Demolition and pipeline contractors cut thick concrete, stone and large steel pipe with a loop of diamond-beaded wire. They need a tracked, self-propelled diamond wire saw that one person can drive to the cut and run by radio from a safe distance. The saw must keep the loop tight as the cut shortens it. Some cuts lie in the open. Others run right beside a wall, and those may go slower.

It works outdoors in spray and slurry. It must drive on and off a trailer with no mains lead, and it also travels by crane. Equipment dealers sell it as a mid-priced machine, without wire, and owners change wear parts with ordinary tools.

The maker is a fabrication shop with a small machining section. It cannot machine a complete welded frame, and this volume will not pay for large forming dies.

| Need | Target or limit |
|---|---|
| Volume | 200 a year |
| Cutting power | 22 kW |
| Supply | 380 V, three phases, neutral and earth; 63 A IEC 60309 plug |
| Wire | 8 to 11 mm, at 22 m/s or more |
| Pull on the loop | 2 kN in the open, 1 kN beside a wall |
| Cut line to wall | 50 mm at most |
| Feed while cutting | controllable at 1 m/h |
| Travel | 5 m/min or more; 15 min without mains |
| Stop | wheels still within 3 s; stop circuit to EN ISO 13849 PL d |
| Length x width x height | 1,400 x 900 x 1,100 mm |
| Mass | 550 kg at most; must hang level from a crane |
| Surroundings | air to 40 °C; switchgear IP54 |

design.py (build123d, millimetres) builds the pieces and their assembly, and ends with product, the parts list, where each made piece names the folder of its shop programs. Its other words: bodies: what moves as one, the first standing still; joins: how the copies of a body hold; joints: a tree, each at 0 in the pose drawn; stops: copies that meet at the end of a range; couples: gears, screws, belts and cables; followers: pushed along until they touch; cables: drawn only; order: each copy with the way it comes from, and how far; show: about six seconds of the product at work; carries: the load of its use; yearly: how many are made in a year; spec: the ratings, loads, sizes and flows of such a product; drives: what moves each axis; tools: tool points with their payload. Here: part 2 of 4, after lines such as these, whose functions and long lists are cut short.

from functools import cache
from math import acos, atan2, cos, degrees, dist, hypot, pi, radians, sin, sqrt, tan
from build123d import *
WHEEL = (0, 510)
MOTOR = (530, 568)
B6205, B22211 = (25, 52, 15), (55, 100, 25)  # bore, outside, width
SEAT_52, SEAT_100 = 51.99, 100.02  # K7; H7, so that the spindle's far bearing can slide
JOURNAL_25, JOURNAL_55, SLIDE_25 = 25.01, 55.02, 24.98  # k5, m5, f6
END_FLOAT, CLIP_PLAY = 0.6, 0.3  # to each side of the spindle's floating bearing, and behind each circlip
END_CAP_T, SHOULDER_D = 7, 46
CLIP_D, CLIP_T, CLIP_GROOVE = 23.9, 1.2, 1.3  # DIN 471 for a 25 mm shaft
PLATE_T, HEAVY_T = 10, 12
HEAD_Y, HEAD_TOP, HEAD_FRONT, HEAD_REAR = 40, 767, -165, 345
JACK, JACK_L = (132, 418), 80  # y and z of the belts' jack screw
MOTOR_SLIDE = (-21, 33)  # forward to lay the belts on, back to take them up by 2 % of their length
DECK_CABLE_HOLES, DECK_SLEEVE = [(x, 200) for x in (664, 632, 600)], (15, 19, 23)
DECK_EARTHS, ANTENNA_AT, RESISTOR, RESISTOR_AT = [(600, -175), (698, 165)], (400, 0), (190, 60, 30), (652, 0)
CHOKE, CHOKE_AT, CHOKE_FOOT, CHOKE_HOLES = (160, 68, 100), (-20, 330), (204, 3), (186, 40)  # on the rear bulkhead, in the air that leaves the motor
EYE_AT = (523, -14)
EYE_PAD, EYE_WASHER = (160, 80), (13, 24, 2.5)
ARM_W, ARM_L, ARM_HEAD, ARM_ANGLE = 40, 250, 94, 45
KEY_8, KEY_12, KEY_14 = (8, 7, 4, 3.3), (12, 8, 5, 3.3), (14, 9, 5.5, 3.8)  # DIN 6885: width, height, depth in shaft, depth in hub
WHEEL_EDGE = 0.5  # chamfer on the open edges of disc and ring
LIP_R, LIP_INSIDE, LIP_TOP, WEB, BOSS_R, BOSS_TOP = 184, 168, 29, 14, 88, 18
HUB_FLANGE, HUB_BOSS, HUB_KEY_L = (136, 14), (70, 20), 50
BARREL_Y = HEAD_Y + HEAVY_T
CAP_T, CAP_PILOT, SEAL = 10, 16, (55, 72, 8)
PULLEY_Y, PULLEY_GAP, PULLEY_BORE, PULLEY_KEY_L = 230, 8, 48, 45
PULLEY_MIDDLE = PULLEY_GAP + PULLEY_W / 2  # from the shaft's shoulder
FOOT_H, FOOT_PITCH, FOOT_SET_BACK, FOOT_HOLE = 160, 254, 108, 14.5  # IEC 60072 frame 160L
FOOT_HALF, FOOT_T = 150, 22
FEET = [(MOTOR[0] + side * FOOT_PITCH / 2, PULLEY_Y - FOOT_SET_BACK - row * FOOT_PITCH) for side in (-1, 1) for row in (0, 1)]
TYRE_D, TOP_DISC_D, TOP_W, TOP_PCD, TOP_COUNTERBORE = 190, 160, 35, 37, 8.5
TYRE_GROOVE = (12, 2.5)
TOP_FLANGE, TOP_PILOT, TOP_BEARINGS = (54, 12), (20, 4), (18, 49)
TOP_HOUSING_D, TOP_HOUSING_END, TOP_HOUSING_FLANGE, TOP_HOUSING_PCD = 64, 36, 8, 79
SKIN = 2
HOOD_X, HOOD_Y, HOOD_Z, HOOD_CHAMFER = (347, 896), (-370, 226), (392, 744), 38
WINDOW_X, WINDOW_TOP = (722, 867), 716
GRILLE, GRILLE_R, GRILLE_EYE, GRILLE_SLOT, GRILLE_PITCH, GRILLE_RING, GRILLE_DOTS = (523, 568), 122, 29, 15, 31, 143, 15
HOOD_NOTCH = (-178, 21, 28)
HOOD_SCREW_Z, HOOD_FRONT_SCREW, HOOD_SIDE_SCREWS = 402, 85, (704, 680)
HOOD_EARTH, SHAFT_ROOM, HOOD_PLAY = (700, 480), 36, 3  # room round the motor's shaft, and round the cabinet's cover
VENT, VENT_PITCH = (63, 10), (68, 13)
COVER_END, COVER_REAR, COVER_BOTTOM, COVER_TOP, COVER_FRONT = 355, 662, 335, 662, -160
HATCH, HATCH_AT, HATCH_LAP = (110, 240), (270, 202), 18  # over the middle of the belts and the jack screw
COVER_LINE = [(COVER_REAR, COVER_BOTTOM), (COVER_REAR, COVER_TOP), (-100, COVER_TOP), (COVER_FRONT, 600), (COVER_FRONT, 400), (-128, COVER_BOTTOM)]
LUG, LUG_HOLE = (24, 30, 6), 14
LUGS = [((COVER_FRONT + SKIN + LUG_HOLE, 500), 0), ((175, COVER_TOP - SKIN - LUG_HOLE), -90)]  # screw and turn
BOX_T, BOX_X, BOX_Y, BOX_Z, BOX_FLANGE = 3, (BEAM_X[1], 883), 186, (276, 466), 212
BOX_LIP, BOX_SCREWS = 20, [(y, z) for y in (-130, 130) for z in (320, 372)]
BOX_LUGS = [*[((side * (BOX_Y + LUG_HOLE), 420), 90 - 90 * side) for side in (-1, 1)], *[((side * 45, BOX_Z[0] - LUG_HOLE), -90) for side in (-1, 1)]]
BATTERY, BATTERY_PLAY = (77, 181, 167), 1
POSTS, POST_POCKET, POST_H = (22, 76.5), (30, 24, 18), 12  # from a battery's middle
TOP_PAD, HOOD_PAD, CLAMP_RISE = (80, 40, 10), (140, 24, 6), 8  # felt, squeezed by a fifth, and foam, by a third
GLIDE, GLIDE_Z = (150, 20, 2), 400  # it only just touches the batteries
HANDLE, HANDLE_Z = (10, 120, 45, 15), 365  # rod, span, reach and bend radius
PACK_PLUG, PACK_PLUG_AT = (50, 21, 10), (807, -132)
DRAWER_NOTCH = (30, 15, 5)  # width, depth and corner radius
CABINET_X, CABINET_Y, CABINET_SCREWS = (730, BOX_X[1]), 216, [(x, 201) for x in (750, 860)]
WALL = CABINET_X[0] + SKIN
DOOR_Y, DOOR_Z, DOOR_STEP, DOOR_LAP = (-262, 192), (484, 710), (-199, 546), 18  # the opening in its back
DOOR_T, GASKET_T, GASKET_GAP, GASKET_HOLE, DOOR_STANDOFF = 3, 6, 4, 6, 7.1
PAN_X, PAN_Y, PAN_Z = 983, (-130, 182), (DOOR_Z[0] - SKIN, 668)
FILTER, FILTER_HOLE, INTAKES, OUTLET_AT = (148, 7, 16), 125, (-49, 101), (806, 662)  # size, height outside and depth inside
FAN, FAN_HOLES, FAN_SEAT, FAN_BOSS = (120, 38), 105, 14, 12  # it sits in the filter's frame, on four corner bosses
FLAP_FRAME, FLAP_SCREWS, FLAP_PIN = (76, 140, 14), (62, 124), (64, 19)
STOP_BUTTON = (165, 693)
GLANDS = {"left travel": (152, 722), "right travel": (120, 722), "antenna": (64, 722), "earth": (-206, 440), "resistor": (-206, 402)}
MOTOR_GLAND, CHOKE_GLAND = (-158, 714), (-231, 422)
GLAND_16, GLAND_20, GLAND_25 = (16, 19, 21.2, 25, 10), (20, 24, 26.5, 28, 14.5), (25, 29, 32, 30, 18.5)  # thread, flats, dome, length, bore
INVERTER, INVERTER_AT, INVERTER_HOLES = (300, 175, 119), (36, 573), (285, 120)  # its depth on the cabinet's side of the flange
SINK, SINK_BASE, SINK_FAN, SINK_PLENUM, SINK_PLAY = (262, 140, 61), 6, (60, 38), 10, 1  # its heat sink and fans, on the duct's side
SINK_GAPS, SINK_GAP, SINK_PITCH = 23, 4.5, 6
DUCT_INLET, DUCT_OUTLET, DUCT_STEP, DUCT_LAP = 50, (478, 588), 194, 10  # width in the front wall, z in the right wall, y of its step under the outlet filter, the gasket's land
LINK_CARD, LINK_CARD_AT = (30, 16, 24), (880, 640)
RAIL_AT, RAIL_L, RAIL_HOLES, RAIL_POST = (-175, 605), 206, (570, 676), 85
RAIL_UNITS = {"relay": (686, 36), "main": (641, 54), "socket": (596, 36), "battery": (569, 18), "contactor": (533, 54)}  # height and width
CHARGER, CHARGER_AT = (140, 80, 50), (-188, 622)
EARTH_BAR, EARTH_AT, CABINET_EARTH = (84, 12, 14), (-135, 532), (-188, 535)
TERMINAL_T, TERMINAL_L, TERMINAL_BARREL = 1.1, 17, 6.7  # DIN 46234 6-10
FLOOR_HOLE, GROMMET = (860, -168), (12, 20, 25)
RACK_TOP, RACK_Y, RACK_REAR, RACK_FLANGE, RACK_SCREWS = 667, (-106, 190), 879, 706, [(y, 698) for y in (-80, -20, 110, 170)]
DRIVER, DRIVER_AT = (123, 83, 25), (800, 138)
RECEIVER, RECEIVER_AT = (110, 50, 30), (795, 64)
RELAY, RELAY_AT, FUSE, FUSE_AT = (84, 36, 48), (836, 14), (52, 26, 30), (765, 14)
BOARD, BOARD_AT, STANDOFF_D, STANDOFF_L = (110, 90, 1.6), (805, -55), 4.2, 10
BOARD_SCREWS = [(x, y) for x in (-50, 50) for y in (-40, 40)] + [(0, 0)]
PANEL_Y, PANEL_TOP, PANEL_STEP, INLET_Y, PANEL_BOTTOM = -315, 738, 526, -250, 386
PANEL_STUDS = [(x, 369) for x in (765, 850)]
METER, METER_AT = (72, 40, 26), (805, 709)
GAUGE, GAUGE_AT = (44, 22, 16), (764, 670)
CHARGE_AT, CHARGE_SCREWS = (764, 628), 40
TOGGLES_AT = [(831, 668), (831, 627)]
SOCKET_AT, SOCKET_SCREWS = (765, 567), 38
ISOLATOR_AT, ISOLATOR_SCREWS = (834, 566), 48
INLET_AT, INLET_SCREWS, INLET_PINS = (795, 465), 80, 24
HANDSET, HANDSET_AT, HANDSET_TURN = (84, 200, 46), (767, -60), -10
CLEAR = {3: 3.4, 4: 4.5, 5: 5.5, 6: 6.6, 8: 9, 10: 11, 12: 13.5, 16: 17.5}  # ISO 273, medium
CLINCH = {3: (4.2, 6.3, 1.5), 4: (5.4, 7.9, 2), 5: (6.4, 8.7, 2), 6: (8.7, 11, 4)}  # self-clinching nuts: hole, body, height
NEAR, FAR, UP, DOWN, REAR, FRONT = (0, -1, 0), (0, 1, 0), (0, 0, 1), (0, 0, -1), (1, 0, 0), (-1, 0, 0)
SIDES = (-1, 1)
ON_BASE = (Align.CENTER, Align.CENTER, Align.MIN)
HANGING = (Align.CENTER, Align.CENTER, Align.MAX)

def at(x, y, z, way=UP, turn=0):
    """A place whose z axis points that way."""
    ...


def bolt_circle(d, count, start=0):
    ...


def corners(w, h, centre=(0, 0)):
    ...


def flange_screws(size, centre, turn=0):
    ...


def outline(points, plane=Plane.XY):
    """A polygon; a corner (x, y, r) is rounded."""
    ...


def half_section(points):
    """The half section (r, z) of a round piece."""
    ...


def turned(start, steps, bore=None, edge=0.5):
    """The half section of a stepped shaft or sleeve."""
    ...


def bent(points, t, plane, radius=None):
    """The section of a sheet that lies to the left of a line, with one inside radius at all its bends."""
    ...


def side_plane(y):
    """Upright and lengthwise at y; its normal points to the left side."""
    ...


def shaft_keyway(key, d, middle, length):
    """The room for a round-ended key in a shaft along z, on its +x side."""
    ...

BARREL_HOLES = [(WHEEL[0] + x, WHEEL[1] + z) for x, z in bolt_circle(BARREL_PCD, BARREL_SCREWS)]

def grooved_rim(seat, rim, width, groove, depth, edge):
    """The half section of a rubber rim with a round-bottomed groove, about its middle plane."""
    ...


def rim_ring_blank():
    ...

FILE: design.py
def make_rim_ring():
    with BuildPart() as ring:
        add(rim_ring_blank())
        chamfer(ring.edges().filter_by(GeomType.CIRCLE).filter_by(lambda edge: edge.radius > LIP_R), WHEEL_EDGE)
    return ring.part


TOP_HOLES, TOP_HOUSING_HOLES = bolt_circle(TOP_PCD, 4), bolt_circle(TOP_HOUSING_PCD, 4, 45)


def make_roller_disc():
    with BuildPart() as disc:
        revolve(turned(0, [(TOP_DISC_D, TOP_W)], edge=1))
        Cylinder(TOP_PILOT[0] / 2, TOP_PILOT[1] + 1, align=ON_BASE, mode=Mode.SUBTRACT)
        with Locations(*[(x, y, TOP_W) for x, y in TOP_HOLES]):
            CounterBoreHole(CLEAR[8] / 2, 7, TOP_COUNTERBORE)
    return disc.part


def make_roller_tyre():
    with BuildPart() as tyre:
        revolve(grooved_rim(TOP_DISC_D / 2, TYRE_D / 2, TOP_W - 2, *TYRE_GROOVE, 3))
    return tyre.part


TOP_CLIP = TOP_BEARINGS[1] + B6205[2] + CLIP_PLAY


def make_roller_spindle():
    d = JOURNAL_25
    with BuildPart() as spindle:
        revolve(turned(-TOP_PILOT[1], [(TOP_PILOT[0] - 0.04, 0), TOP_FLANGE, (28, TOP_BEARINGS[0]), (d, TOP_CLIP), (CLIP_D, TOP_CLIP + CLIP_GROOVE), (d, TOP_CLIP + 3.5)]))
        with Locations(*TOP_HOLES):
            Hole(8 / 2)
    return spindle.part


def make_roller_housing():
    seat, width = SEAT_52, B6205[2]
    first, second = (y - HEAD_Y for y in TOP_BEARINGS)
    with BuildPart() as housing:
        revolve(turned(first, [(TOP_HOUSING_D, 0), (ARM_HEAD, TOP_HOUSING_FLANGE), (TOP_HOUSING_D, TOP_HOUSING_END)],
                       [(seat, first + width), (SHOULDER_D, second), (seat, TOP_HOUSING_END)]))
        with Locations(*TOP_HOUSING_HOLES):
            Hole(CLEAR[6] / 2)
    return housing.part


MAIN_MOTOR = "permanent-magnet motor 22 kW 380 V 42 A, 1000 rpm, frame IEC 160L B3 with a special shaft end 48 k6 x 110, IP55, fan-cooled, with thermistor"
MOTOR_BODY, MOTOR_FINS, COWL_R = 130, 150, 157  # radii
TERMINAL_BOX, TERMINAL_TOP, TERMINAL_GLAND = (64, 120), 180, (106, 127, 250)


def make_motor_frame():  # z runs from the shaft's shoulder to the fan
    with BuildPart() as frame:
        with BuildSketch(Plane.XY.offset(50)):
            for count, first, last in ((25, -30, 210), (5, 250, 290)):  # none over the feet's nuts
                with PolarLocations(MOTOR_FINS - 12, count, first, last - first, endpoint=True):
                    Rectangle(24, 5)
        extrude(amount=395)
        with BuildSketch(Plane.XY.offset(425)):  # lugs for the cowl
            with PolarLocations(COWL_R - 16, 4, 45):
                Rectangle(32, 10)
        extrude(amount=20)
        revolve(half_section([(0, 8), (55, 8), (62, 22), (MOTOR_BODY, 32, 10), (MOTOR_BODY, 452, 10), (0, 460)]))
        for x, y in FEET:
            side = 1 if x > MOTOR[0] else -1
            foot = [(85, -FOOT_H), (FOOT_HALF, -FOOT_H), (FOOT_HALF, FOOT_T - FOOT_H), (110, FOOT_T - FOOT_H), (104, -70), (70, -100)]
            extrude(outline([(side * u, v) for u, v in foot], Plane.XY.offset(PULLEY_Y - y)), 25, both=True)
        with Locations(Rot(0, 0, 45) * Pos(TERMINAL_TOP, 0, TERMINAL_GLAND[2])):
            Box(60, *TERMINAL_BOX, align=(Align.MAX, Align.CENTER, Align.MAX))
        with Locations(TERMINAL_GLAND):
            Cylinder(13, 30, align=ON_BASE)
        revolve(half_section([(0, 8), (30.05, 8), (30.05, 45), (118, 45), (118, 110), (81, 110), (81, 360), (118, 360), (118, 425), (25.05, 425), (25.05, 460), (0, 460)]), mode=Mode.SUBTRACT)
        with Locations(*[at(x - MOTOR[0], -FOOT_H, PULLEY_Y - y, FAR) for x, y in FEET]):
            Cylinder(FOOT_HOLE / 2, FOOT_T, align=ON_BASE, mode=Mode.SUBTRACT)
    return frame.part


def make_motor_rotor():
    with BuildPart() as rotor:
        revolve(turned(-110, [(PULLEY_BORE, 0), (60, 45.2), (70, 110), (160, 360), (70, 424.8), (50, 490), (70, 540)], edge=1))
        with Locations((0, 0, 490)):
            Cylinder(130, 4, align=ON_BASE)
            with PolarLocations(85, 7):
                Box(90, 4, 55, align=ON_BASE)
        add(shaft_keyway(KEY_14, PULLEY_BORE, -PULLEY_MIDDLE, PULLEY_KEY_L), mode=Mode.SUBTRACT)
    return rotor.part


def make_fan_cowl():
    r, end, grid, mesh = COWL_R + 0.1, 590, 115, 12
    with BuildPart() as cowl:
        revolve(half_section([(r, 424), (r + 1.5, 424), (r + 1.5, end, 12), (grid, end), (grid, end - 1.5), (r, end - 1.5, 10.5)]))
        openings = [Rot(0, 0, 45) * Pos(i * mesh, j * mesh, end) * Wire.make_rect(mesh - 2, mesh - 2) for i in range(-8, 9) for j in range(-8, 9) if hypot(i, j) < 8.5]
        add(Solid.extrude(Face(Wire.make_circle(grid, Plane.XY.offset(end)), openings), (0, 0, -1.5)), clean=False)
    return cowl.part


# ---------------------------------------------------------------- Hood and belt cover

HOOD_LINE = [(HOOD_X[1], HOOD_Z[0]), (HOOD_X[1], HOOD_Z[1]), (HOOD_X[0] + HOOD_CHAMFER, HOOD_Z[1]), (HOOD_X[0], HOOD_Z[1] - HOOD_CHAMFER), (HOOD_X[0], HOOD_Z[0])]
SHAFT_SLOT = (MOTOR[0] + MOTOR_SLIDE[0] - SHAFT_ROOM, MOTOR[0] + MOTOR_SLIDE[1] + SHAFT_ROOM)
HATCH_SCREWS = corners(HATCH[0] + HATCH_LAP, HATCH[1] + HATCH_LAP, HATCH_AT)


def door_line(lap):
    """The cabinet's rear opening (y, z), widened by lap all round."""
    left, right, low, high, step_y, step_z = DOOR_Y[0] - lap, DOOR_Y[1] + lap, DOOR_Z[0] - lap, DOOR_Z[1] + lap, DOOR_STEP[0] - lap, DOOR_STEP[1] - lap
    return [(y, z, 5) for y, z in ((right, low), (right, high), (left, high), (left, step_z), (step_y, step_z), (step_y, low))]


def end_face(line):
    """The outline that closes a bent cover."""
    return [line[0], *[(*p, 2 * SKIN) for p in line[1:-1]], line[-1]]


def make_hood():
    with BuildPart() as hood:
        extrude(bent(HOOD_LINE, SKIN, side_plane(HOOD_Y[0] + SKIN)), HOOD_Y[1] - HOOD_Y[0] - 2 * SKIN, dir=FAR)
        with BuildSketch(Plane.XY.offset(HOOD_Z[1])):
            with Locations(EYE_AT):
                Circle(EYE_WASHER[1] / 2 + 1)
        extrude(amount=-SKIN, mode=Mode.SUBTRACT)
        with BuildSketch(Plane.YZ.offset(HOOD_X[0])):
            with Locations((HOOD_NOTCH[0], HOOD_Z[0])):
                RectangleRounded(HOOD_NOTCH[1], 2 * HOOD_NOTCH[2], 3)
            with Locations((JACK[0], HOOD_Z[0])):
                RectangleRounded(30, 2 * (JACK[1] + 15 - HOOD_Z[0]), 8)
            with Locations((HOOD_FRONT_SCREW, HOOD_SCREW_Z)):
                Circle(CLEAR[6] / 2)
        extrude(amount=SKIN, mode=Mode.SUBTRACT)
        with BuildSketch(Plane.YZ.offset(HOOD_X[1])):  # open over the cabinet's cover and the battery drawer
            right, *round_cover, left = door_line(DOOR_LAP + HOOD_PLAY)
            add(outline([(right[0], BOX_Z[0]), *round_cover, (left[0], BOX_Z[0])]))
        extrude(amount=-SKIN, mode=Mode.SUBTRACT)
    return hood.part


def make_grille_side():
    left, right = WINDOW_X
    with BuildSketch() as quarter:
        with Locations(*[(8, 9 + k * GRILLE_PITCH) for k in range(4)]):
            Rectangle(GRILLE_R, GRILLE_SLOT, align=Align.MIN)
        with Locations((8, 9 + 3 * GRILLE_PITCH)):
            Rectangle(GRILLE_R, GRILLE_PITCH, align=Align.MIN)
        Circle(GRILLE_R, mode=Mode.INTERSECT)
        Circle(GRILLE_EYE + 1, mode=Mode.SUBTRACT)
    with BuildPart() as side:
        with BuildSketch():
            add(outline([*end_face(HOOD_LINE), (left, HOOD_Z[0], 58), (left, WINDOW_TOP, 16), (right, WINDOW_TOP, 16), (right, HOOD_Z[0], 6)]))
            with Locations(GRILLE):
                Circle(GRILLE_EYE / 2, mode=Mode.SUBTRACT)
                with PolarLocations(0, 4, 45):
                    add(quarter.sketch, mode=Mode.SUBTRACT)
                with PolarLocations(GRILLE_RING, GRILLE_DOTS, 90):
                    Circle(4.5, mode=Mode.SUBTRACT)
                with PolarLocations(GRILLE_RING, GRILLE_DOTS, -90):
                    SlotOverall(33, 8.5, rotation=90, mode=Mode.SUBTRACT)
        extrude(amount=SKIN)
    return side.part


def make_belt_side():
    with BuildPart() as side:
        with BuildSketch():
            add(outline(end_face(HOOD_LINE)))
            with Locations((sum(SHAFT_SLOT) / 2, HOOD_Z[0])):  # drops over the motor's shaft
                RectangleRounded(SHAFT_SLOT[1] - SHAFT_SLOT[0], 2 * (MOTOR[1] + SHAFT_ROOM - HOOD_Z[0]), SHAFT_ROOM, mode=Mode.SUBTRACT)
            with Locations(OUTLET_AT):  # the cabinet's air leaves here, from its outlet filter
                with GridLocations(*VENT_PITCH, 2, 10):
                    SlotOverall(*VENT, mode=Mode.SUBTRACT)
            with Locations(DUCT_MOUTH):  # and the heat sink's here, from its duct
                with GridLocations(*VENT_PITCH, 1, 9):
                    SlotOverall(*VENT, mode=Mode.SUBTRACT)
            with Locations(*[(x, HOOD_SCREW_Z) for x in HOOD_SIDE_SCREWS]):
                Circle(CLEAR[6] / 2, mode=Mode.SUBTRACT)
        extrude(amount=SKIN)
        with Locations(HOOD_EARTH):
            Hole(6 / 2)
    return side.part


def make_belt_cover():
    with BuildPart() as cover:
        extrude(bent(COVER_LINE, SKIN, side_plane(BARREL_Y)), COVER_END - SKIN - BARREL_Y, dir=FAR)
        with BuildSketch():  # steps round the hood
            with Locations((HEAD_REAR, HOOD_Y[1])):
                Rectangle(COVER_REAR, HOOD_Y[1], align=(Align.MIN, Align.MAX))
        extrude(amount=COVER_TOP, mode=Mode.SUBTRACT)
        with BuildSketch(Plane.XY.offset(COVER_TOP)):
            with Locations(HATCH_AT):
                RectangleRounded(*HATCH, 10)
            with Locations(*HATCH_SCREWS):
                Circle(CLINCH[5][0] / 2)
        extrude(amount=-SKIN, mode=Mode.SUBTRACT)
    return cover.part


def make_belt_hatch():
    with BuildPart() as hatch:
        with BuildSketch():
            with Locations(HATCH_AT):
                RectangleRounded(HATCH[0] + 2 * HATCH_LAP, HATCH[1] + 2 * HATCH_LAP, 9)
        extrude(amount=SKIN)
        with Locations(*HATCH_SCREWS):
            Hole(CLEAR[5] / 2)
    return hatch.part


def make_cover_end():
    under = COVER_BOTTOM - 2 * SKIN
    with BuildPart() as end:
        with BuildSketch(side_plane(COVER_END)):
            add(outline(end_face(COVER_LINE)))
            with Locations(WHEEL):  # it comes off over the hub; the wheel's disc screens the gap
                Circle(HUB_FLANGE[0] / 2 + 3, mode=Mode.SUBTRACT)
        extrude(amount=SKIN)
        extrude(bent([(HOOD_Y[1], under), (COVER_END, under), (COVER_END, COVER_BOTTOM + 1)], SKIN, Plane.YZ.offset(COVER_LINE[-1][0])), COVER_REAR - COVER_LINE[-1][0], dir=REAR)
    return end.part


def make_belt_shield():  # closes the belt's room on its inner side
    gap, face = SKIN + 1, HOOD_Y[1]
    top, front, rear = COVER_TOP - gap, COVER_FRONT + gap, COVER_REAR - gap
    under_hood, foot = HOOD_Z[0] - gap, COVER_BOTTOM + 2 * SKIN
    (x_top, _), (_, z_top), (_, z_low), (x_low, _) = COVER_LINE[2:]
    left, right, tip = SHAFT_SLOT[0] + gap, SHAFT_SLOT[1] - gap, MOTOR[1] - SHAFT_ROOM
    tongue = [(right, under_hood, 2), (right, tip, 8), (left, tip, 8), (left, under_hood, 2)]  # fills the hood's slot under the motor's shaft
    under_hatch = [(HEAD_REAR, top - 5, 4), (LUGS[1][0][0], top - 5), (LUGS[1][0][0], top)]  # the hatch's screws pass over it
    with BuildPart() as shield:
        with BuildSketch(side_plane(face)):
            add(outline([(rear, foot), (rear, under_hood, 4), *tongue, (HEAD_REAR, under_hood, 4), *under_hatch, (x_top + 2, top), (front, z_top - 2), (front, z_low + 1), (x_low + 2, foot)]))
            for hole, turn in LUGS:  # the cover's two screwed lugs pass here, and its other two close the gaps
                with Locations(hole):
                    RectangleRounded(2 * LUG_HOLE, LUG[1] + 4, 3, rotation=turn, mode=Mode.SUBTRACT)
            with Locations(WHEEL):
                Circle(SEAL[1] / 2 + 6, mode=Mode.SUBTRACT)
            with Locations(*BARREL_HOLES):
                Circle(CLEAR[8] / 2, mode=Mode.SUBTRACT)
        extrude(amount=SKIN)
        extrude(bent([(face - 20, COVER_BOTTOM), (face, COVER_BOTTOM), (face, foot + 1)], SKIN, Plane.YZ.offset(x_low + 2)), rear - x_low - 2, dir=REAR)
    return shield.part


def make_cover_lug():
    length, w, t = LUG
    with BuildPart() as lug:
        extrude(outline([(-LUG_HOLE, -w / 2), (length - LUG_HOLE, -w / 2, 8), (length - LUG_HOLE, w / 2, 8), (-LUG_HOLE, w / 2)]), t, dir=UP)
        Hole(6 / 2)
    return lug.part


def make_cover_ear():
    root = COVER_REAR - HOOD_SIDE_SCREWS[1]
    with BuildPart() as ear:
        extrude(outline([(root, -20), (12, -20, 8), (12, 20, 8), (root, 20)]), BOX_T, dir=UP)
        Hole(CLEAR[6] / 2)
    return ear.part


# ---------------------------------------------------------------- Battery box

def make_battery_tray():
    low, high = BOX_Z[0], BOX_Z[1] - BOX_T
    with BuildPart() as tray:
        extrude(bent([(-BOX_Y, high), (-BOX_Y, low), (BOX_Y, low), (BOX_Y, high), (BOX_FLANGE, high)], BOX_T, Plane.YZ.offset(BOX_X[0] + BOX_T)),
                BOX_X[1] - BOX_X[0] - BOX_T, dir=REAR)
        with Locations(*[(x, y, BOX_Z[1]) for x, y in CABINET_SCREWS]):
            Hole(CLEAR[6] / 2, BOX_T)
        with Locations(*[at(x, -BOX_Y, z, NEAR) for x, z in PANEL_STUDS]):
            Hole(5 / 2, BOX_T)
    return tray.part


BOX_END = [(-BOX_Y, BOX_Z[0], 2 * BOX_T), (BOX_Y, BOX_Z[0], 2 * BOX_T), (BOX_Y, BOX_Z[1] - BOX_T), (-BOX_Y, BOX_Z[1] - BOX_T)]


def make_box_front():  # its lip reaches under the cabinet, and keeps the motor's spray off the batteries
    knee = BOX_Z[1] - 2 * BOX_T - 1
    with BuildPart() as wall:
        extrude(outline([*BOX_END[:2], (BOX_Y, knee), (-BOX_Y, knee)]), BOX_T, dir=UP)
        extrude(bent([(knee - 1, 0), (BOX_Z[1], 0), (BOX_Z[1], BOX_LIP)], BOX_T, Plane.YZ), BOX_Y - BOX_T - 0.5, both=True)
        with Locations(*BOX_SCREWS):
            Hole(CLEAR[8] / 2)
    return wall.part


def make_box_back():  # the lid, which is the front of the batteries' drawer
    with BuildPart() as lid:
        with BuildSketch():
            add(outline(BOX_END))
            for hole, turn in BOX_LUGS:
                with Locations(Location(hole, turn) * Pos(-LUG_HOLE, 0)):
                    RectangleRounded(2 * LUG[0], LUG[1], 8)
        extrude(amount=BOX_T)
        with Locations(*[hole for hole, _ in BOX_LUGS]):
            Hole(CLEAR[6] / 2)
    return lid.part


DRAWER_X = BOX_X[1] - 2 * BATTERY[0] - BATTERY_PLAY  # inside its front wall
BATTERY_X, BATTERY_Y, BATTERY_Z = (DRAWER_X + BOX_X[1]) / 2, BATTERY[1] / 2, BOX_Z[0] + 2 * BOX_T
BATTERIES = corners(BATTERY[0], 2 * BATTERY_Y, (BATTERY_X, 0))
BATTERY_TOP, CLAMP_SPAN = BATTERY_Z + BATTERY[2], BOX_X[1] - DRAWER_X - 2 * LUG_HOLE
CLAMP_Z = BATTERY_TOP + CLAMP_RISE


def make_battery_drawer():  # open at both sides, so that the pack is loaded, linked and clamped on the bench
    front, under, top, half = DRAWER_X - BOX_T, BATTERY_Z - BOX_T, CLAMP_Z + BOX_T, BOX_Y - 2 * BOX_T
    w, depth, radius = DRAWER_NOTCH
    with BuildPart() as drawer:
        extrude(bent([(front, top), (front, under), (BOX_X[1], under)], BOX_T, Plane.XZ), half, both=True)
        with BuildSketch(Plane.YZ.offset(front)):  # the cabinet's two leads and their plug pass here as it is drawn out
            with Locations((-half, top)):
                RectangleRounded(2 * w, 2 * depth, radius)
        extrude(amount=BOX_T, mode=Mode.SUBTRACT)
    return drawer.part


def make_lid_handle():
    d, span, reach, radius = HANDLE
    with BuildPart() as handle:
        with BuildLine(Plane.XZ):
            FilletPolyline((-span / 2, 0), (-span / 2, reach), (span / 2, reach), (span / 2, 0), radius=radius)
        with BuildSketch():
            with Locations((-span / 2, 0)):
                Circle(d / 2)
        sweep()
    return handle.part


def make_battery_clamp():
    with BuildPart() as clamp:
        with BuildSketch():
            RectangleRounded(CLAMP_SPAN + 20, TOP_PAD[1], 5)
        extrude(amount=BOX_T)
        with Locations(*bolt_circle(CLAMP_SPAN, 2)):
            Hole(CLEAR[6] / 2)
    return clamp.part


def soft_pad(size):
    with BuildPart() as pad:
        with BuildSketch():
            RectangleRounded(*size[:2], 6)
        extrude(amount=size[2])
    return pad.part


def make_top_pad():
    return soft_pad(TOP_PAD)


def make_glide_strip():
    return soft_pad(GLIDE)


# ---------------------------------------------------------------- Switch cabinet and panel

CABINET_L, CABINET_FLOOR, DOOR_X = CABINET_X[1] - CABINET_X[0] - 2 * SKIN, BOX_Z[1] + SKIN, CABINET_X[1] + GASKET_GAP
DOOR_FACE = DOOR_X + DOOR_T
CABINET_END = [(CABINET_Y, PANEL_TOP), (PANEL_Y, PANEL_TOP, 2 * SKIN), (PANEL_Y, PANEL_STEP, 2 * SKIN), (INLET_Y, PANEL_STEP, SKIN), (INLET_Y, PANEL_BOTTOM, 2 * SKIN),
               (-BOX_Y, PANEL_BOTTOM), (-BOX_Y, BOX_Z[1], SKIN), (CABINET_Y, BOX_Z[1], 2 * SKIN)]
DOOR_CORNERS = [p[:2] for p in door_line(DOOR_LAP / 2)]
DOOR_SCREWS = [(a[0] + (b[0] - a[0]) * k / count, a[1] + (b[1] - a[1]) * k / count)
               for a, b, count in zip(DOOR_CORNERS, DOOR_CORNERS[1:] + DOOR_CORNERS, (2, 4, 2, 1, 1, 3)) for k in range(count)]
INVERTER_SCREWS, RAIL_SCREWS = corners(*INVERTER_HOLES, INVERTER_AT), [(RAIL_AT[0], z) for z in RAIL_HOLES]
WALL_SCREWS = [*flange_screws(CHARGER, CHARGER_AT), *flange_screws(EARTH_BAR, EARTH_AT, 90)]
WALL_FITTINGS = [(CLINCH[5][0], RACK_SCREWS), (CLINCH[4][0], WALL_SCREWS), (6, [*RAIL_SCREWS, CABINET_EARTH])]  # holes for clinch nuts and studs
BREAKERS_Z = (RAIL_UNITS["battery"][0] - RAIL_UNITS["battery"][1] / 2, RAIL_UNITS["main"][0] + RAIL_UNITS["main"][1] / 2)
FLAP_AT = (RAIL_AT[0], sum(BREAKERS_Z) / 2)
INVERTER_X, SINK_HOLE = WALL + SINK_PLAY + SINK[2], (SINK[0] + 2 * SINK_PLAY, SINK[1] + 2 * SINK_PLAY)
DUCT_DEPTH, DUCT_Y = INVERTER_X - GASKET_GAP - SKIN - WALL, (INVERTER_AT[0] - INVERTER[0] / 2, CABINET_Y - SKIN)
DUCT_Z, DUCT_MOUTH = [INVERTER_AT[1] + side * SINK_HOLE[1] / 2 for side in SIDES], (WALL + DUCT_DEPTH / 2, sum(DUCT_OUTLET) / 2)
INVERTER_GASKET = (INVERTER[0], SINK_HOLE[1] + 2 * DUCT_LAP, 5)  # length, width and corner radius

def make_cabinet_shell():  # the floor and the right wall, and a leg that lies on the battery box
    line = [(-BOX_Y, PANEL_BOTTOM - 28), (-BOX_Y, BOX_Z[1]), (CABINET_Y, BOX_Z[1]), (CABINET_Y, PANEL_TOP - SKIN)]
    with BuildPart() as shell:
        extrude(bent(line, SKIN, Plane.YZ.offset(WALL)), CABINET_L, dir=REAR)
        with BuildSketch(side_plane(CABINET_Y)):
            with Locations(OUTLET_AT):
                Rectangle(FILTER_HOLE, FILTER_HOLE)
            with Locations(DUCT_MOUTH):
                Rectangle(DUCT_DEPTH, DUCT_OUTLET[1] - DUCT_OUTLET[0])
        extrude(amount=SKIN, mode=Mode.SUBTRACT)
        for d, places in ((CLINCH[6][0], CABINET_SCREWS), (GROMMET[1], [FLOOR_HOLE])):
            with Locations(*[(x, y, BOX_Z[1]) for x, y in places]):
                Hole(d / 2, SKIN)
        with Locations(*[at(x, -BOX_Y, z, NEAR) for x, z in PANEL_STUDS]):
            Hole(CLEAR[5] / 2, SKIN)
    return shell.part


def make_cabinet_front():  # it parts the switchgear from the motor's air, and carries it
    with BuildPart() as wall:
        with BuildSketch():
            add(outline(CABINET_END))
            with Locations((DUCT_Y[0] + SKIN, DUCT_Z[0])):  # the duct's inlet, between the motor's cowl and the lifting bow
                Rectangle(DUCT_INLET, SINK_HOLE[1], align=Align.MIN, mode=Mode.SUBTRACT)
        extrude(amount=SKIN)
        for d, places in (*WALL_FITTINGS, (GLAND_16[0] + 0.2, GLANDS.values()), (GLAND_20[0] + 0.5, [CHOKE_GLAND]), (GLAND_25[0] + 0.2, [MOTOR_GLAND])):
            with Locations(*places):
                Hole(d / 2)
    return wall.part


def make_duct_roof():  # the duct is welded tight, and keeps the heat sink and its air out of the cabinet
    left, (low, high), mouth = DUCT_Y[0] + SKIN, DUCT_Z, DUCT_OUTLET[1]
    with BuildPart() as roof:
        extrude(bent([(left, low), (left, high), (DUCT_STEP, high), (DUCT_STEP, mouth), (DUCT_Y[1], mouth)], SKIN, Plane.YZ.offset(WALL)), DUCT_DEPTH, dir=REAR)
    return roof.part


def make_duct_floor():  # it falls to the outlet, where spray runs off
    level, sill = DUCT_Z[0], DUCT_OUTLET[0]
    with BuildPart() as floor:
        extrude(bent([(DUCT_Y[1], sill), (DUCT_STEP, sill), (DUCT_STEP - (level - sill), level), (DUCT_Y[0], level)], SKIN, Plane.YZ.offset(WALL)), DUCT_DEPTH, dir=REAR)
    return floor.part


def make_duct_plate():  # it carries the inverter, whose heat sink passes through it
    (left, right), low, high, land = DUCT_Y, DUCT_Z[0] - DUCT_LAP, DUCT_Z[1] + DUCT_LAP, 2 * SKIN
    sill, mouth, step = DUCT_OUTLET[0] - land, DUCT_OUTLET[1] + land, DUCT_STEP + land
    with BuildPart() as plate:
        with BuildSketch():
            add(outline([(left, low, SKIN), (INVERTER_AT[0], low), (DUCT_STEP - land, sill), (right, sill), (right, mouth), (step, mouth, SKIN), (step, high, SKIN), (left, high, SKIN)]))
            with Locations(INVERTER_AT):
                RectangleRounded(*SINK_HOLE, SINK_PLAY, mode=Mode.SUBTRACT)
        extrude(amount=SKIN)
        with Locations(*INVERTER_SCREWS):
            Hole(DOOR_STANDOFF / 2)
    return plate.part


def make_inverter_gasket():  # standoffs in the duct plate stop its squeeze at a third
    with BuildPart() as gasket:
        with BuildSketch():
            RectangleRounded(*INVERTER_GASKET)
            RectangleRounded(*SINK_HOLE, SINK_PLAY, mode=Mode.SUBTRACT)
        extrude(amount=GASKET_T)
        with Locations(*corners(*INVERTER_HOLES)):
            Hole(GASKET_HOLE / 2)  # stretched over the standoffs
    return gasket.part


def make_cabinet_frame():
    with BuildPart() as frame:
        with BuildSketch():
            add(outline(CABINET_END))
            add(outline(door_line(0)), mode=Mode.SUBTRACT)
        extrude(amount=SKIN)
        for d, places in ((DOOR_STANDOFF, DOOR_SCREWS), (CLINCH[6][0], [BOX_LUGS[0][0]])):
            with Locations(*places):
                Hole(d / 2)
    return frame.part


def make_cabinet_gasket():  # standoffs in the frame stop its squeeze at a third
    with BuildPart() as gasket:
        with BuildSketch():
            add(outline(door_line(DOOR_LAP)))
            add(outline(door_line(0)), mode=Mode.SUBTRACT)
        extrude(amount=GASKET_T)
        with Locations(*DOOR_SCREWS):
            Hole(GASKET_HOLE / 2)  # stretched over the standoffs
    return gasket.part


def make_cabinet_cover():
    with BuildPart() as cover:
        with BuildSketch():
            add(outline(door_line(DOOR_LAP)))
            with Locations((sum(PAN_Y) / 2, sum(PAN_Z) / 2)):
                Rectangle(PAN_Y[1] - PAN_Y[0] - 2 * SKIN, PAN_Z[1] - PAN_Z[0] - 2 * SKIN, mode=Mode.SUBTRACT)
            with Locations(FLAP_AT):  # the breakers' fronts, DIN 43880
                Rectangle(46, BREAKERS_Z[1] - BREAKERS_Z[0] + 1, mode=Mode.SUBTRACT)
        extrude(amount=DOOR_T)
        for d, places in ((CLEAR[5], DOOR_SCREWS), (CLEAR[4], corners(*FLAP_SCREWS, FLAP_AT)), (22.5, [STOP_BUTTON])):  # the last to IEC 60947-5-1
            with Locations(*places):
                Hole(d / 2)
    return cover.part


PAN_LINE = [(DOOR_FACE, PAN_Z[0]), (PAN_X, PAN_Z[0]), (PAN_X, PAN_Z[1]), (DOOR_FACE, PAN_Z[1])]


def make_cover_pan():  # it makes room for the inverter and the two filter fans
    with BuildPart() as pan:
        extrude(bent(PAN_LINE, SKIN, side_plane(PAN_Y[0] + SKIN)), PAN_Y[1] - PAN_Y[0] - 2 * SKIN, dir=FAR)
        with BuildSketch(Plane.YZ.offset(PAN_X)):
            with Locations(*[(y, sum(PAN_Z) / 2) for y in INTAKES]):
                Rectangle(FILTER_HOLE, FILTER_HOLE)
        extrude(amount=-SKIN, mode=Mode.SUBTRACT)
    return pan.part


def make_pan_end():
    with BuildPart() as end:
        extrude(outline(end_face(PAN_LINE)), SKIN, dir=UP)
    return end.part


def make_hood_pad():  # the hood's overhang rests on the cabinet
    return soft_pad(HOOD_PAD)


SHELF_SCREWS = [p for size, place in ((DRIVER, DRIVER_AT), (RECEIVER, RECEIVER_AT), (RELAY, RELAY_AT), (FUSE, FUSE_AT)) for p in flange_screws(size, place)]
STANDOFFS, BOARD_Z = [(BOARD_AT[0] + x, BOARD_AT[1] + y) for x, y in BOARD_SCREWS], RACK_TOP - BOX_T + STANDOFF_L


def make_rack():  # a shelf for the 48 V gear, over the inverter
    under = RACK_TOP - BOX_T
    with BuildPart() as rack:
        extrude(bent([(WALL, RACK_FLANGE), (WALL, under), (RACK_REAR, under)], BOX_T, side_plane(RACK_Y[0])), RACK_Y[1] - RACK_Y[0], dir=FAR)
        for d, places in ((CLINCH[4][0], SHELF_SCREWS), (STANDOFF_D, STANDOFFS)):
            with Locations(*[(x, y, RACK_TOP) for x, y in places]):
                Hole(d / 2, BOX_T)
        with Locations(*[at(WALL, y, z, REAR) for y, z in RACK_SCREWS]):
            Hole(CLEAR[5] / 2, BOX_T)
    return rack.part


PANEL_LINE = [*[p[:2] for p in CABINET_END[:5]], (-BOX_Y - SKIN, PANEL_BOTTOM)]  # the cabinet's roof is folded from it
FACE_SCREWS = [*corners(SOCKET_SCREWS, SOCKET_SCREWS, SOCKET_AT), *[(CHARGE_AT[0] + side * CHARGE_SCREWS / 2, CHARGE_AT[1]) for side in SIDES]]
SWITCH_SCREWS = corners(ISOLATOR_SCREWS, ISOLATOR_SCREWS, ISOLATOR_AT)
INLET_HOLES = corners(INLET_SCREWS, INLET_SCREWS, INLET_AT)


def make_panel():
    with BuildPart() as panel:
        extrude(bent(PANEL_LINE, SKIN, Plane.YZ.offset(WALL)), CABINET_L, dir=REAR)
        with BuildSketch(side_plane(PANEL_Y)):
            for (w, h, _), place in ((METER, METER_AT), (GAUGE, GAUGE_AT)):
                with Locations(place):
                    Rectangle(w - 3.6, h - 3.6)
            for d, places in ((12.4, TOGGLES_AT + [ISOLATOR_AT]), (22, [CHARGE_AT]), (42, [SOCKET_AT]), (CLINCH[3][0], FACE_SCREWS), (CLEAR[4], SWITCH_SCREWS)):
                with Locations(*places):
                    Circle(d / 2)
        extrude(amount=-SKIN, mode=Mode.SUBTRACT)
        for d, places in ((70, [INLET_AT]), (5, INLET_HOLES)):
            with Locations(*[at(x, INLET_Y, z, NEAR) for x, z in places]):
                Hole(d / 2, SKIN)
    return panel.part


def make_controller_board():
    with BuildPart() as board:
        with BuildSketch():
            Rectangle(*BOARD[:2])
            with Locations(*BOARD_SCREWS):
                Circle(3.2 / 2, mode=Mode.SUBTRACT)
        extrude(amount=BOARD[2])
    return board.part


# ---------------------------------------------------------------- Bought electrical units

def make_battery():
    with BuildPart() as battery:
        Box(*BATTERY, align=ON_BASE)
        fillet(battery.edges().group_by(Axis.Z)[0] + battery.edges().filter_by(Axis.Z), 3)
        floor = BATTERY[2] - POST_POCKET[2]
        with Locations(*[(side * (BATTERY[0] - POST_POCKET[0]) / 2, (BATTERY[1] - POST_POCKET[1]) / 2, floor) for side in SIDES]):
            Box(*POST_POCKET, align=ON_BASE, mode=Mode.SUBTRACT)
        with Locations(*[(side * POSTS[0], POSTS[1], floor) for side in SIDES]):
            Box(12, 12, POST_H, align=ON_BASE)
    return battery.part


INVERTER_BODY = INVERTER[0] - 30
FAN_SCREWS = corners(FAN_HOLES, FAN_HOLES)


def sink_fans():  # the inverter's two fans in their tray, blowing along z
    size, depth = SINK_FAN
    with BuildPart() as tray:
        Box(SINK[1], size, depth, align=HANGING)
        with GridLocations(size, 0, 2, 1):
            Hole(size / 2 - 1.5)
            Cylinder(size / 4, depth, align=HANGING)
            with Locations((0, 0, -depth / 2)):
                with PolarLocations(21, 7):
                    Box(15, 16, 1.5, rotation=(50, 0, 0))
    return tray.part


def make_inverter():  # z runs from its flange's sealing face into the cabinet
    length, w, depth = INVERTER
    with BuildPart() as inverter:
        Box(length, w, 3, align=ON_BASE)
        Box(INVERTER_BODY, w, depth, align=ON_BASE)
        fillet(inverter.edges().group_by(Axis.Z)[-1].filter_by(Axis.X), 6)
        Box(*SINK, align=HANGING)
        with Locations((0, 0, -SINK_BASE)):  # the heat sink's air passages
            with GridLocations(0, SINK_PITCH, 1, SINK_GAPS):
                Box(length, SINK_GAP, SINK[2], align=HANGING, mode=Mode.SUBTRACT)
        with Locations(at(SINK[0] / 2, 0, SINK_FAN[0] / 2 - SINK[2], REAR)):  # fan bay
            Box((SINK_GAPS - 1) * SINK_PITCH + SINK_GAP, SINK_FAN[0], SINK_FAN[1] + SINK_PLENUM, align=HANGING, mode=Mode.SUBTRACT)
            add(sink_fans())
        with Locations((-60, 0, depth)):  # keypad
            Box(70, 60, 3, mode=Mode.SUBTRACT)
        with Locations((-INVERTER_BODY / 2, LINK_CARD_AT[1] - INVERTER_AT[1], LINK_CARD_AT[0] - INVERTER_X)):  # option bay
            Box(2 * (LINK_CARD[2] - 4), LINK_CARD[1] - 0.03, LINK_CARD[0] - 0.03, mode=Mode.SUBTRACT)
        with Locations(*corners(*INVERTER_HOLES)):
            Hole(CLEAR[5] / 2)
    return inverter.part


def make_link_card():
    with BuildPart() as card:
        Box(*LINK_CARD, align=HANGING)
    return card.part


def make_fan():
    size, depth = FAN
    with BuildPart() as fan:
        with BuildSketch():
            RectangleRounded(size, size, 6)
            Circle(size / 2 - 2, mode=Mode.SUBTRACT)
        extrude(amount=depth)
        Cylinder(22, depth - 1, align=ON_BASE)
        with PolarLocations(40, 4):  # struts
            Box(38, 5, 3, align=ON_BASE)
        with Locations((0, 0, 14)):
            with PolarLocations(37, 7):
                Box(36, 24, 1.5, rotation=(35, 0, 0))
        with Locations(*[(x, y, depth) for x, y in FAN_SCREWS]):
            CounterBoreHole(CLEAR[4] / 2, 4.5, depth - 4)
    return fan.part


def make_rail():  # EN 60715, 35 x 7.5
    with BuildPart() as rail:
        half = [(17.5, 7.5), (12.5, 7.5), (12.5, 1)], [(13.5, 0), (13.5, 6.5), (17.5, 6.5)]
        extrude(outline([*half[0], *[(-x, z) for x, z in half[0][::-1]], *[(-x, z) for x, z in half[1][::-1]], *half[1]], Plane.XZ), RAIL_L / 2, both=True)
        with Locations(*[(0, z - RAIL_AT[1]) for z in RAIL_HOLES]):
            Hole(CLEAR[6] / 2)
    return rail.part


def make_rail_post():
    with BuildPart() as post:
        add(hexagon(10, RAIL_POST))
        with Locations((0, 0, 0), (0, 0, RAIL_POST)):
            Hole(6 / 2, 15)
    return post.part


def rail_unit(width, depth, lever=True):
    half = [(0, 7.5), (17.6, 7.5), (17.6, 6.45), (17, 6.45), (17.6, 3), (42, 3), (42, depth - 22), (22.5, depth - 22), (22.5, depth), (0, depth)]
    with BuildPart() as unit:
        extrude(outline(half[1:-1] + [(-x, z) for x, z in half[-2:0:-1]], Plane.XZ), width / 2, both=True)
        with Locations((6 * lever, 0, depth)):
            Box(10, width - 6, 9 if lever else 2, align=ON_BASE)
    return unit.part


def make_main_breaker():
    return rail_unit(RAIL_UNITS["main"][1], 74)


def make_line_contactor():
    return rail_unit(RAIL_UNITS["contactor"][1], 66, lever=False)


def make_safety_relay():
    return rail_unit(RAIL_UNITS["relay"][1], 66, lever=False)


def make_socket_breaker():
    return rail_unit(RAIL_UNITS["socket"][1], 74)


def make_battery_breaker():
    return rail_unit(RAIL_UNITS["battery"][1], 74)


def flanged_unit(size, fins=0):
    length, w, h = size
    with BuildPart() as unit:
        Box(length, w, 3, align=ON_BASE)
        Box(length - 24, w, h, align=ON_BASE)
        if fins:
            with Locations((0, 0, h)):
                with GridLocations(0, 8, 1, fins):
                    Box(length, 5, 12, mode=Mode.SUBTRACT)
        with Locations(*flange_screws(size, (0, 0))):
            Hole(CLEAR[4] / 2)
    return unit.part


def make_travel_driver():
    return flanged_unit(DRIVER, 8)


def make_charger():
    return flanged_unit(CHARGER, 9)


def make_receiver():
    return flanged_unit(RECEIVER)


def make_battery_contactor():
    return flanged_unit(RELAY)


def make_fuse_block():
    return flanged_unit(FUSE)


def make_earth_bar():
    return flanged_unit(EARTH_BAR)


def make_brake_resistor():
    return flanged_unit(RESISTOR, 7)


def make_choke():
    with BuildPart() as choke:
        Box(*CHOKE, align=ON_BASE)
        fillet(choke.edges().group_by(Axis.Z)[-1].filter_by(Axis.Y), 6)
        Box(CHOKE_FOOT[0], CHOKE[1], CHOKE_FOOT[1], align=ON_BASE)
        with Locations(*corners(*CHOKE_HOLES)):
            Hole(CLEAR[6] / 2)
    return choke.part


def make_pack_plug():
    with BuildPart() as plug:
        Box(*PACK_PLUG, align=ON_BASE)
        chamfer(plug.edges().filter_by(Axis.X).group_by(Axis.Y)[0], 3)  # keys it
    return plug.part


FILTER_UNIT = "louvred cabinet filter 148 x 148 with G4 mat, IP54, snap-in"
MAT, MAT_T = FILTER_HOLE - 5, 10
FAN_BOSSES = corners(MAT - FAN_BOSS, MAT - FAN_BOSS)


def make_filter():  # its louvre, which unclips from outside to change the mat, is one with the frame
    (size, height, depth), body = FILTER, FILTER_HOLE - 1
    with BuildPart() as grille:
        with BuildSketch():
            RectangleRounded(size, size, 5)
        extrude(amount=height)
        Box(body, body, depth, align=HANGING)
        chamfer(grille.edges().group_by(Axis.Z)[0], 1)
        for side in SIDES:
            extrude(outline([(side * (body / 2 - 0.1), -SKIN), (side * (body / 2 + 1.2), -SKIN), (side * (body / 2 - 0.1), -8)], Plane.XZ), 6, both=True)
        Box(MAT, MAT, MAT_T, align=HANGING, mode=Mode.SUBTRACT)
        Box(MAT - 4, MAT - 4, depth, align=HANGING, mode=Mode.SUBTRACT)
        for y in range(-50, 60, 10):  # the louvres shed water downward
            extrude(outline([(y + 8, 0), (y + 1, height), (y - 7, height), (y, 0)], Plane.YZ), body / 2 - 3, both=True, mode=Mode.SUBTRACT)
        with Locations(*FAN_BOSSES):
            Box(FAN_BOSS, FAN_BOSS, FAN_SEAT, align=HANGING)
        with Locations((0, 0, -FAN_SEAT)):
            Box(FAN[0] + 0.6, FAN[0] + 0.6, depth, align=HANGING, mode=Mode.SUBTRACT)
            with Locations(*FAN_SCREWS):
                Cylinder(4 / 2, 12, align=ON_BASE, mode=Mode.SUBTRACT)
    return grille.part


def make_filter_mat():
    with BuildPart() as mat:
        Box(MAT, MAT, MAT_T, align=HANGING)
        with Locations(*FAN_BOSSES):
            Box(FAN_BOSS, FAN_BOSS, FAN_SEAT, align=HANGING, mode=Mode.SUBTRACT)
    return mat.part


FLAP_UNIT = "hinged window for 6 breaker modules, IP65"


def make_flap_frame():
    w, h, depth = FLAP_FRAME
    with BuildPart() as frame:
        with BuildSketch():
            RectangleRounded(w, h, 5)
            RectangleRounded(w - 24, h - 28, 3, mode=Mode.SUBTRACT)
        extrude(amount=depth)
        with Locations(*[(side * (w / 2 - 9), FLAP_PIN[0], depth) for side in SIDES]):
            Box(8, 10, 10, align=ON_BASE)
        with Locations(at(0, *FLAP_PIN, REAR)):
            Hole(2.1, w)
        with Locations(*corners(*FLAP_SCREWS)):
            Cylinder(4 / 2, 9, align=ON_BASE, mode=Mode.SUBTRACT)
    return frame.part


def make_breaker_flap():
    w, h, depth = FLAP_FRAME
    with BuildPart() as flap:
        with BuildSketch(Plane.XY.offset(depth)):
            with Locations((0, -7)):
                RectangleRounded(w - 4, h - 12, 4)
        extrude(amount=4)
        with Locations((0, FLAP_PIN[0], depth + 1)):
            Box(w - 27, 12, 3, align=(Align.CENTER, Align.MAX, Align.MIN))
        with Locations(at(0, *FLAP_PIN, REAR)):
            Cylinder(4.5, w - 27)
            Cylinder(2, w - 10)
    return flap.part


@cache
def gland(size):
    d, flats, dome, length, bore = size
    with BuildPart() as body:
        add(hexagon(flats, 3.5))
        revolve(half_section([(0, -8), (d / 2, -8), (d / 2, 1), (d / 2 - 0.4, 1), (d / 2 - 0.4, 5.5), (dome / 2, 5.5), (dome / 2, length - 6), (dome / 2 - 3, length), (0, length)]))
        Hole(bore / 2)
    return body.part


@cache
def gland_nut(size):
    with BuildPart() as body:
        add(hexagon(size[1] + 3, 5))
        Hole(size[0] / 2)
    return body.part


def snap_in_meter(size):
    w, h, depth = size
    with BuildPart() as meter:
        Box(w, h, 3, align=ON_BASE)
        with Locations((0, 0, 3)):
            Box(w - 18, h - 8, 2, mode=Mode.SUBTRACT)
        Box(w - 4, h - 4, depth, align=HANGING)
        for side in SIDES:
            extrude(outline([(side * (w / 2 - 2.1), -SKIN), (side * (w / 2 - 1.3), -SKIN), (side * (w / 2 - 2.1), -10)], Plane.XZ), 4, both=True)
    return meter.part


def make_meter():
    return snap_in_meter(METER)


def make_battery_gauge():
    with BuildPart() as gauge:
        add(snap_in_meter(GAUGE))
        with Locations(*[(x, y, 3) for x, y in bolt_circle(GAUGE[0] - 7, 2)]):  # screw heads in its bezel
            Cone(2, 1.4, 1, align=ON_BASE)
    return gauge.part


def make_charge_socket():
    with BuildPart() as socket:
        extrude(outline([(-30, 0, 5), (-12, -12, 4), (12, -12, 4), (30, 0, 5), (12, 12, 4), (-12, 12, 4)]), 3, dir=UP)
        with BuildSketch():
            RectangleRounded(28, 22, 4)
        extrude(amount=9)
        with Locations((0, 12, 3)):  # the flap's hinge
            Box(9, 4, 6, align=ON_BASE)
        Cylinder(10.8, 22, align=HANGING)
        with Locations(*bolt_circle(CHARGE_SCREWS, 2)):
            Hole(CLEAR[3] / 2)
    return socket.part


def make_toggle_switch():
    with BuildPart() as switch:
        revolve(half_section([(0, -SKIN), (6, -SKIN), (6, 8), (1.8, 8), (2.6, 25, 2), (0, 25)]))
        with Locations((0, 0, -SKIN)):
            Box(20, 28, 26, align=HANGING)
    return switch.part


BOOT_UNIT, BOOT_NUT = "rubber boot for a toggle switch, with moulded-in M12 nut", (12, 16, 4)


def make_toggle_boot():
    _, d, h = BOOT_NUT
    with BuildPart() as boot:
        revolve(half_section([(d / 2, 0), (10, 0), (10, 6, 1), (6.5, 12, 2), (4.5, 15), (4, 28, 3), (0, 28), (0, 25.5), (2.8, 25.5), (2.8, 12), (6, 8.5), (6, h), (d / 2, h)]))
    return boot.part


def make_blue_socket():
    with BuildPart() as socket:
        with BuildSketch():
            RectangleRounded(50, 50, 4)
        extrude(amount=4)
        revolve(half_section([(0, -28), (20.8, -28), (20.8, 1), (23, 1), (23, 16), (24, 16), (24, 21, 2), (0, 22)]))
        with Locations((0, 25, 4)):  # the lid's hinge
            Box(24, 16, 17, align=ON_BASE)
        with Locations(*corners(SOCKET_SCREWS, SOCKET_SCREWS)):
            Hole(CLEAR[3] / 2)
    return socket.part


def make_isolator():
    with BuildPart() as switch:
        with BuildSketch(Plane.XY.offset(-SKIN)):
            RectangleRounded(62, 62, 8)
        extrude(amount=-68)
        Box(6, 6, 44)
        with Locations(*[(x, y, -SKIN) for x, y in corners(ISOLATOR_SCREWS, ISOLATOR_SCREWS)]):
            Cylinder(4 / 2, 13, align=HANGING, mode=Mode.SUBTRACT)
    return switch.part


def make_isolator_plate():
    with BuildPart() as plate:
        with BuildSketch():
            RectangleRounded(66, 66, 4)
            Circle(6, mode=Mode.SUBTRACT)
        extrude(amount=7)
        with Locations(*[(x, y, 7) for x, y in corners(ISOLATOR_SCREWS, ISOLATOR_SCREWS)]):
            CounterBoreHole(CLEAR[4] / 2, 4.3, 4)
    return plate.part


def make_isolator_legend():
    with BuildPart() as legend:
        with BuildSketch():
            RectangleRounded(62, 62, 3)
            Circle(6, mode=Mode.SUBTRACT)
        extrude(amount=0.5)
    return legend.part


def make_isolator_knob():
    with BuildPart() as knob:
        revolve(half_section([(0, 0), (18, 0), (18, 8, 3), (0, 9)]))
        extrude(outline([(-8, -30, 4), (8, -30, 4), (6, 17, 4), (-6, 17, 4)]), 26, dir=UP)
        Box(5.97, 5.97, 14.5, align=ON_BASE, mode=Mode.SUBTRACT)
        with Locations((0, 0, 26)):  # its screw, sunk in the grip
            Cylinder(2.5, 2, align=HANGING, mode=Mode.SUBTRACT)
    return knob.part


INLET = "IEC 60309 appliance inlet 63 A 380 V 3P+N+E, IP67"
INLET_PIN_AT = bolt_circle(2 * INLET_PINS, 5, 90)


def make_inlet():  # IEC 60309-2, 63 A
    with BuildPart() as inlet:
        with BuildSketch():
            RectangleRounded(100, 100, 8)
        extrude(amount=10)
        revolve(half_section([(0, -20), (34.5, -20), (34.5, 5), (44, 5), (44, 42), (52, 42), (52, 54), (42, 58), (35, 58), (35, 115, 1), (31.5, 115), (31.5, 50), (0, 50)]))
        with Locations((0, 36, 58)):  # keys the plug
            Box(7, 6, 14, align=ON_BASE)
        with Locations(*corners(INLET_SCREWS, INLET_SCREWS)):
            Cylinder(6 / 2, 10, align=ON_BASE, mode=Mode.SUBTRACT)
        with Locations(*[(x, y, 50) for x, y in INLET_PIN_AT]):
            Cylinder(4, 20, align=HANGING, mode=Mode.SUBTRACT)
        with Locations((0, 0, 50)):
            Cylinder(3, 20, align=HANGING, mode=Mode.SUBTRACT)
    return inlet.part


def make_inlet_seal():
    with BuildPart() as seal:
        with BuildSketch(Plane.XY.offset(58)):
            Circle(42)
            with Locations((0, 39)):  # a lobe round the key
                Circle(9)
                Rectangle(7.4, 14, align=(Align.CENTER, Align.MAX), mode=Mode.SUBTRACT)
            Circle(35.1, mode=Mode.SUBTRACT)
        extrude(amount=2)
    return seal.part


def make_pilot_pin():
    with BuildPart() as pin:
        revolve(half_section([(0, 30), (3, 30), (3, 80, 2), (0, 80)]))
    return pin.part


def make_inlet_ring():
    with BuildPart() as ring:
        revolve(half_section([(44.1, 38), (57, 38, 2), (57, 56, 2), (52.1, 56), (52.1, 41.9), (44.1, 41.9)]))
    return ring.part


def make_inlet_pin():
    with BuildPart() as pin:
        revolve(half_section([(0, 30), (4, 30), (4, 102, 3), (0, 102)]))
    return pin.part


def make_grommet():
    bore, hole, lip = (d / 2 for d in GROMMET)
    with BuildPart() as grommet:
        revolve(half_section([(bore, -2.5, 1), (lip, -2.5, 1.5), (lip, 0), (hole, 0), (hole, SKIN), (lip, SKIN), (lip, SKIN + 2.5, 1.5), (bore, SKIN + 2.5, 1)]))
    return grommet.part


def make_deck_sleeve():
    bore, hole, lip = (d / 2 for d in DECK_SLEEVE)
    with BuildPart() as bush:
        revolve(half_section([(bore, -3, 1), (lip, -3, 1), (lip, 0), (hole + 0.2, 0), (hole + 0.2, HEAVY_T - 1), (hole - 0.5, HEAVY_T), (bore, HEAVY_T, 1)]))
    return bush.part


def make_earth_terminal():
    with BuildPart() as terminal:
        with BuildSketch():
            Circle(11 / 2)
            Rectangle(TERMINAL_L, 6, align=(Align.MIN, Align.CENTER))
            Circle(6.5 / 2, mode=Mode.SUBTRACT)
        extrude(amount=TERMINAL_T)
        with Locations(at(TERMINAL_L, 0, TERMINAL_BARREL / 2 + 0.1, FRONT)):
            Cylinder(TERMINAL_BARREL / 2, 8, align=ON_BASE)
    return terminal.part


def make_antenna():
    with BuildPart() as antenna:
        revolve(half_section([(0, 0), (15, 0), (15, 24, 3), (4.5, 24), (4.5, 74, 3), (0, 74)]))
    return antenna.part


def make_stop_button():
    with BuildPart() as button:
        revolve(half_section([(0, -14), (11, -14), (11, 0), (15, 0), (15, 8), (10, 8), (10, 16), (20, 16), (20, 27, 6), (0, 29)]))
    return button.part


def make_stop_contacts():
    with BuildPart() as block:
        Box(40, 30, 36, align=ON_BASE)
        Cylinder(11, 14, align=ON_BASE, mode=Mode.SUBTRACT)
    return block.part


HANDSET_UNIT = "radio remote control handset 433 MHz with stop button, EN ISO 13849 PL d"
HANDSET_BUTTONS, HANDSET_DECK, HANDSET_LEVERS = (-13, 13), HANDSET[2] - 6, corners(40, 40)


def make_handset():
    w, length, h = HANDSET
    half = [(w / 2 - 7, 0), (w / 2, 8), (w / 2, h, 5)]
    arch = [(-29, 20), (-25, 20), (-25, 31), (25, 31), (25, 20), (29, 20)]
    with BuildPart() as case:
        extrude(outline(half + [(-x, *rest) for x, *rest in half[::-1]], Plane.XZ), length / 2, both=True)
        chamfer(case.faces().filter_by(Axis.Y).edges(), 3)
        with BuildSketch(Plane.XY.offset(HANDSET_DECK)):
            with Locations((0, 12)):
                RectangleRounded(w - 16, length - 44, 6)
        extrude(amount=h, mode=Mode.SUBTRACT)
        extrude(outline([(-60, h), (-45, HANDSET_DECK), (70, HANDSET_DECK), (85, h)], Plane.YZ), w, both=True, mode=Mode.SUBTRACT)  # the sides dip between the end guards
        with BuildSketch(side_plane(-length / 2)):
            with Locations((0, 20)):
                RectangleRounded(60, 27, 2)
        extrude(amount=-6, mode=Mode.SUBTRACT)
        extrude(bent(arch, 1, side_plane(6 - length / 2), 1.5), 1, dir=FAR, mode=Mode.SUBTRACT)  # the seam of its two shells
        with Locations(*[(0, -length / 2, z) for z in (36.5, 40.5)]):  # grooves in the end guard
            Box(w - 12, 2, 1.5, mode=Mode.SUBTRACT)
    return case.part


def make_handset_keys():
    with BuildPart() as keys:
        with BuildSketch():
            with Locations((0, 12)):
                RectangleRounded(HANDSET[0] - 18, HANDSET[1] - 46, 5)
        extrude(amount=2)
        with Locations((0, 62, 0)):
            Cylinder(13, 22, align=ON_BASE)
        with Locations(*HANDSET_LEVERS):
            Cone(7, 3, 14, align=ON_BASE)
    return keys.part


def make_handset_lever():
    with BuildPart() as lever:
        revolve(half_section([(0, 14), (2, 14), (2.6, 24, 2), (0, 24)]))
    return lever.part


def make_handset_aerial():  # folded down along the case
    length = HANDSET[1] - 20
    with BuildPart() as aerial:
        revolve(turned(0, [(9, 40), (7, length - 10), (11, length)]))
        with Locations(at(-5, 0, 0, REAR)):  # its swivel
            Cylinder(6, 12, align=ON_BASE)
    return aerial.part


def make_handset_button():
    with BuildPart() as button:
        revolve(half_section([(0, 0), (10, 0), (10, 3), (7, 3), (7, 5, 1), (0, 5)]))
    return button.part


# ---------------------------------------------------------------- Standard parts

FLATS = {5: 8, 6: 10, 8: 13, 10: 16, 12: 18, 14: 21, 16: 24}


def hexagon(flats, height):
    r = flats / sqrt(3)
    edge = (r - flats / 2) * tan(radians(30)) + 0.2
    with BuildPart() as block:
        with BuildSketch():
            RegularPolygon(r, 6)
        extrude(amount=height)
        revolve(half_section([(0, 0), (flats / 2 - 0.2, 0), (r + 0.1, edge), (r + 0.1, height - edge), (flats / 2 - 0.2, height), (0, height)]), mode=Mode.INTERSECT)
    return block.part


def shank(d, length):
    return [(0, -length), (d / 2 - d / 16, -length), (d / 2, d / 16 - length)]


def socket_screw(section, flats, top, depth):
    with BuildPart() as screw:
        revolve(half_section([*section, (0, top)]))
        with BuildSketch(Plane.XY.offset(top)):
            RegularPolygon(flats / 2, 6, major_radius=False)
        extrude(amount=-depth, mode=Mode.SUBTRACT)
    return screw.part


@cache
def hex_bolt(d, length):  # ISO 4017
    with BuildPart() as bolt:
        add(hexagon(FLATS[d], {6: 4, 8: 5.3, 10: 6.4, 12: 7.5, 14: 8.8, 16: 10}[d]))
        revolve(half_section([*shank(d, length), (d / 2, 0), (0, 0)]))
    return bolt.part


@cache
def cap_screw(d, length):  # ISO 4762
    head, key = {6: (5, 5), 8: (6.5, 6), 10: (8, 8)}[d]
    return socket_screw([*shank(d, length), (d / 2, 0), (head, 0), (head, 0.9 * d), (head - 0.1 * d, d)], key, d, 0.55 * d)


@cache
def button_screw(d, length):  # ISO 7380
    head, key = {3: (2.85, 2), 4: (3.8, 2.5), 5: (4.75, 3), 6: (5.25, 4), 8: (7, 5)}[d]
    h = 0.55 * d
    return socket_screw([*shank(d, length), (d / 2, 0), (head, 0), (head, 0.2 * h), (0.8 * head, 0.7 * h), (0.65 * key, h)], key, h, 0.6 * h)


def make_countersunk_screw():  # ISO 10642 M12 x 30
    return socket_screw([*shank(12, 30), (6, -7.44), (13.44, 0)], 8, 0, 5)


@cache
def stud(d, length):  # self-clinching, with a flush head
    with BuildPart() as body:
        revolve(half_section([(0, 0), (d / 2, 0), (d / 2, length - 0.6), (d / 2 - 0.6, length), (0, length)]))
    return body.part


@cache
def clinch_nut(d):
    hole, outside, h = CLINCH[d]
    with BuildPart() as body:
        revolve(half_section([(d / 2, -0.9), (hole / 2, -0.9), (hole / 2, 0), (outside / 2, 0), (outside / 2, h), (d / 2, h)]))
    return body.part


def make_set_screw():  # ISO 4026 M8 x 12
    return socket_screw([*shank(8, 12), (4, 0)], 4, 0, 4.5)
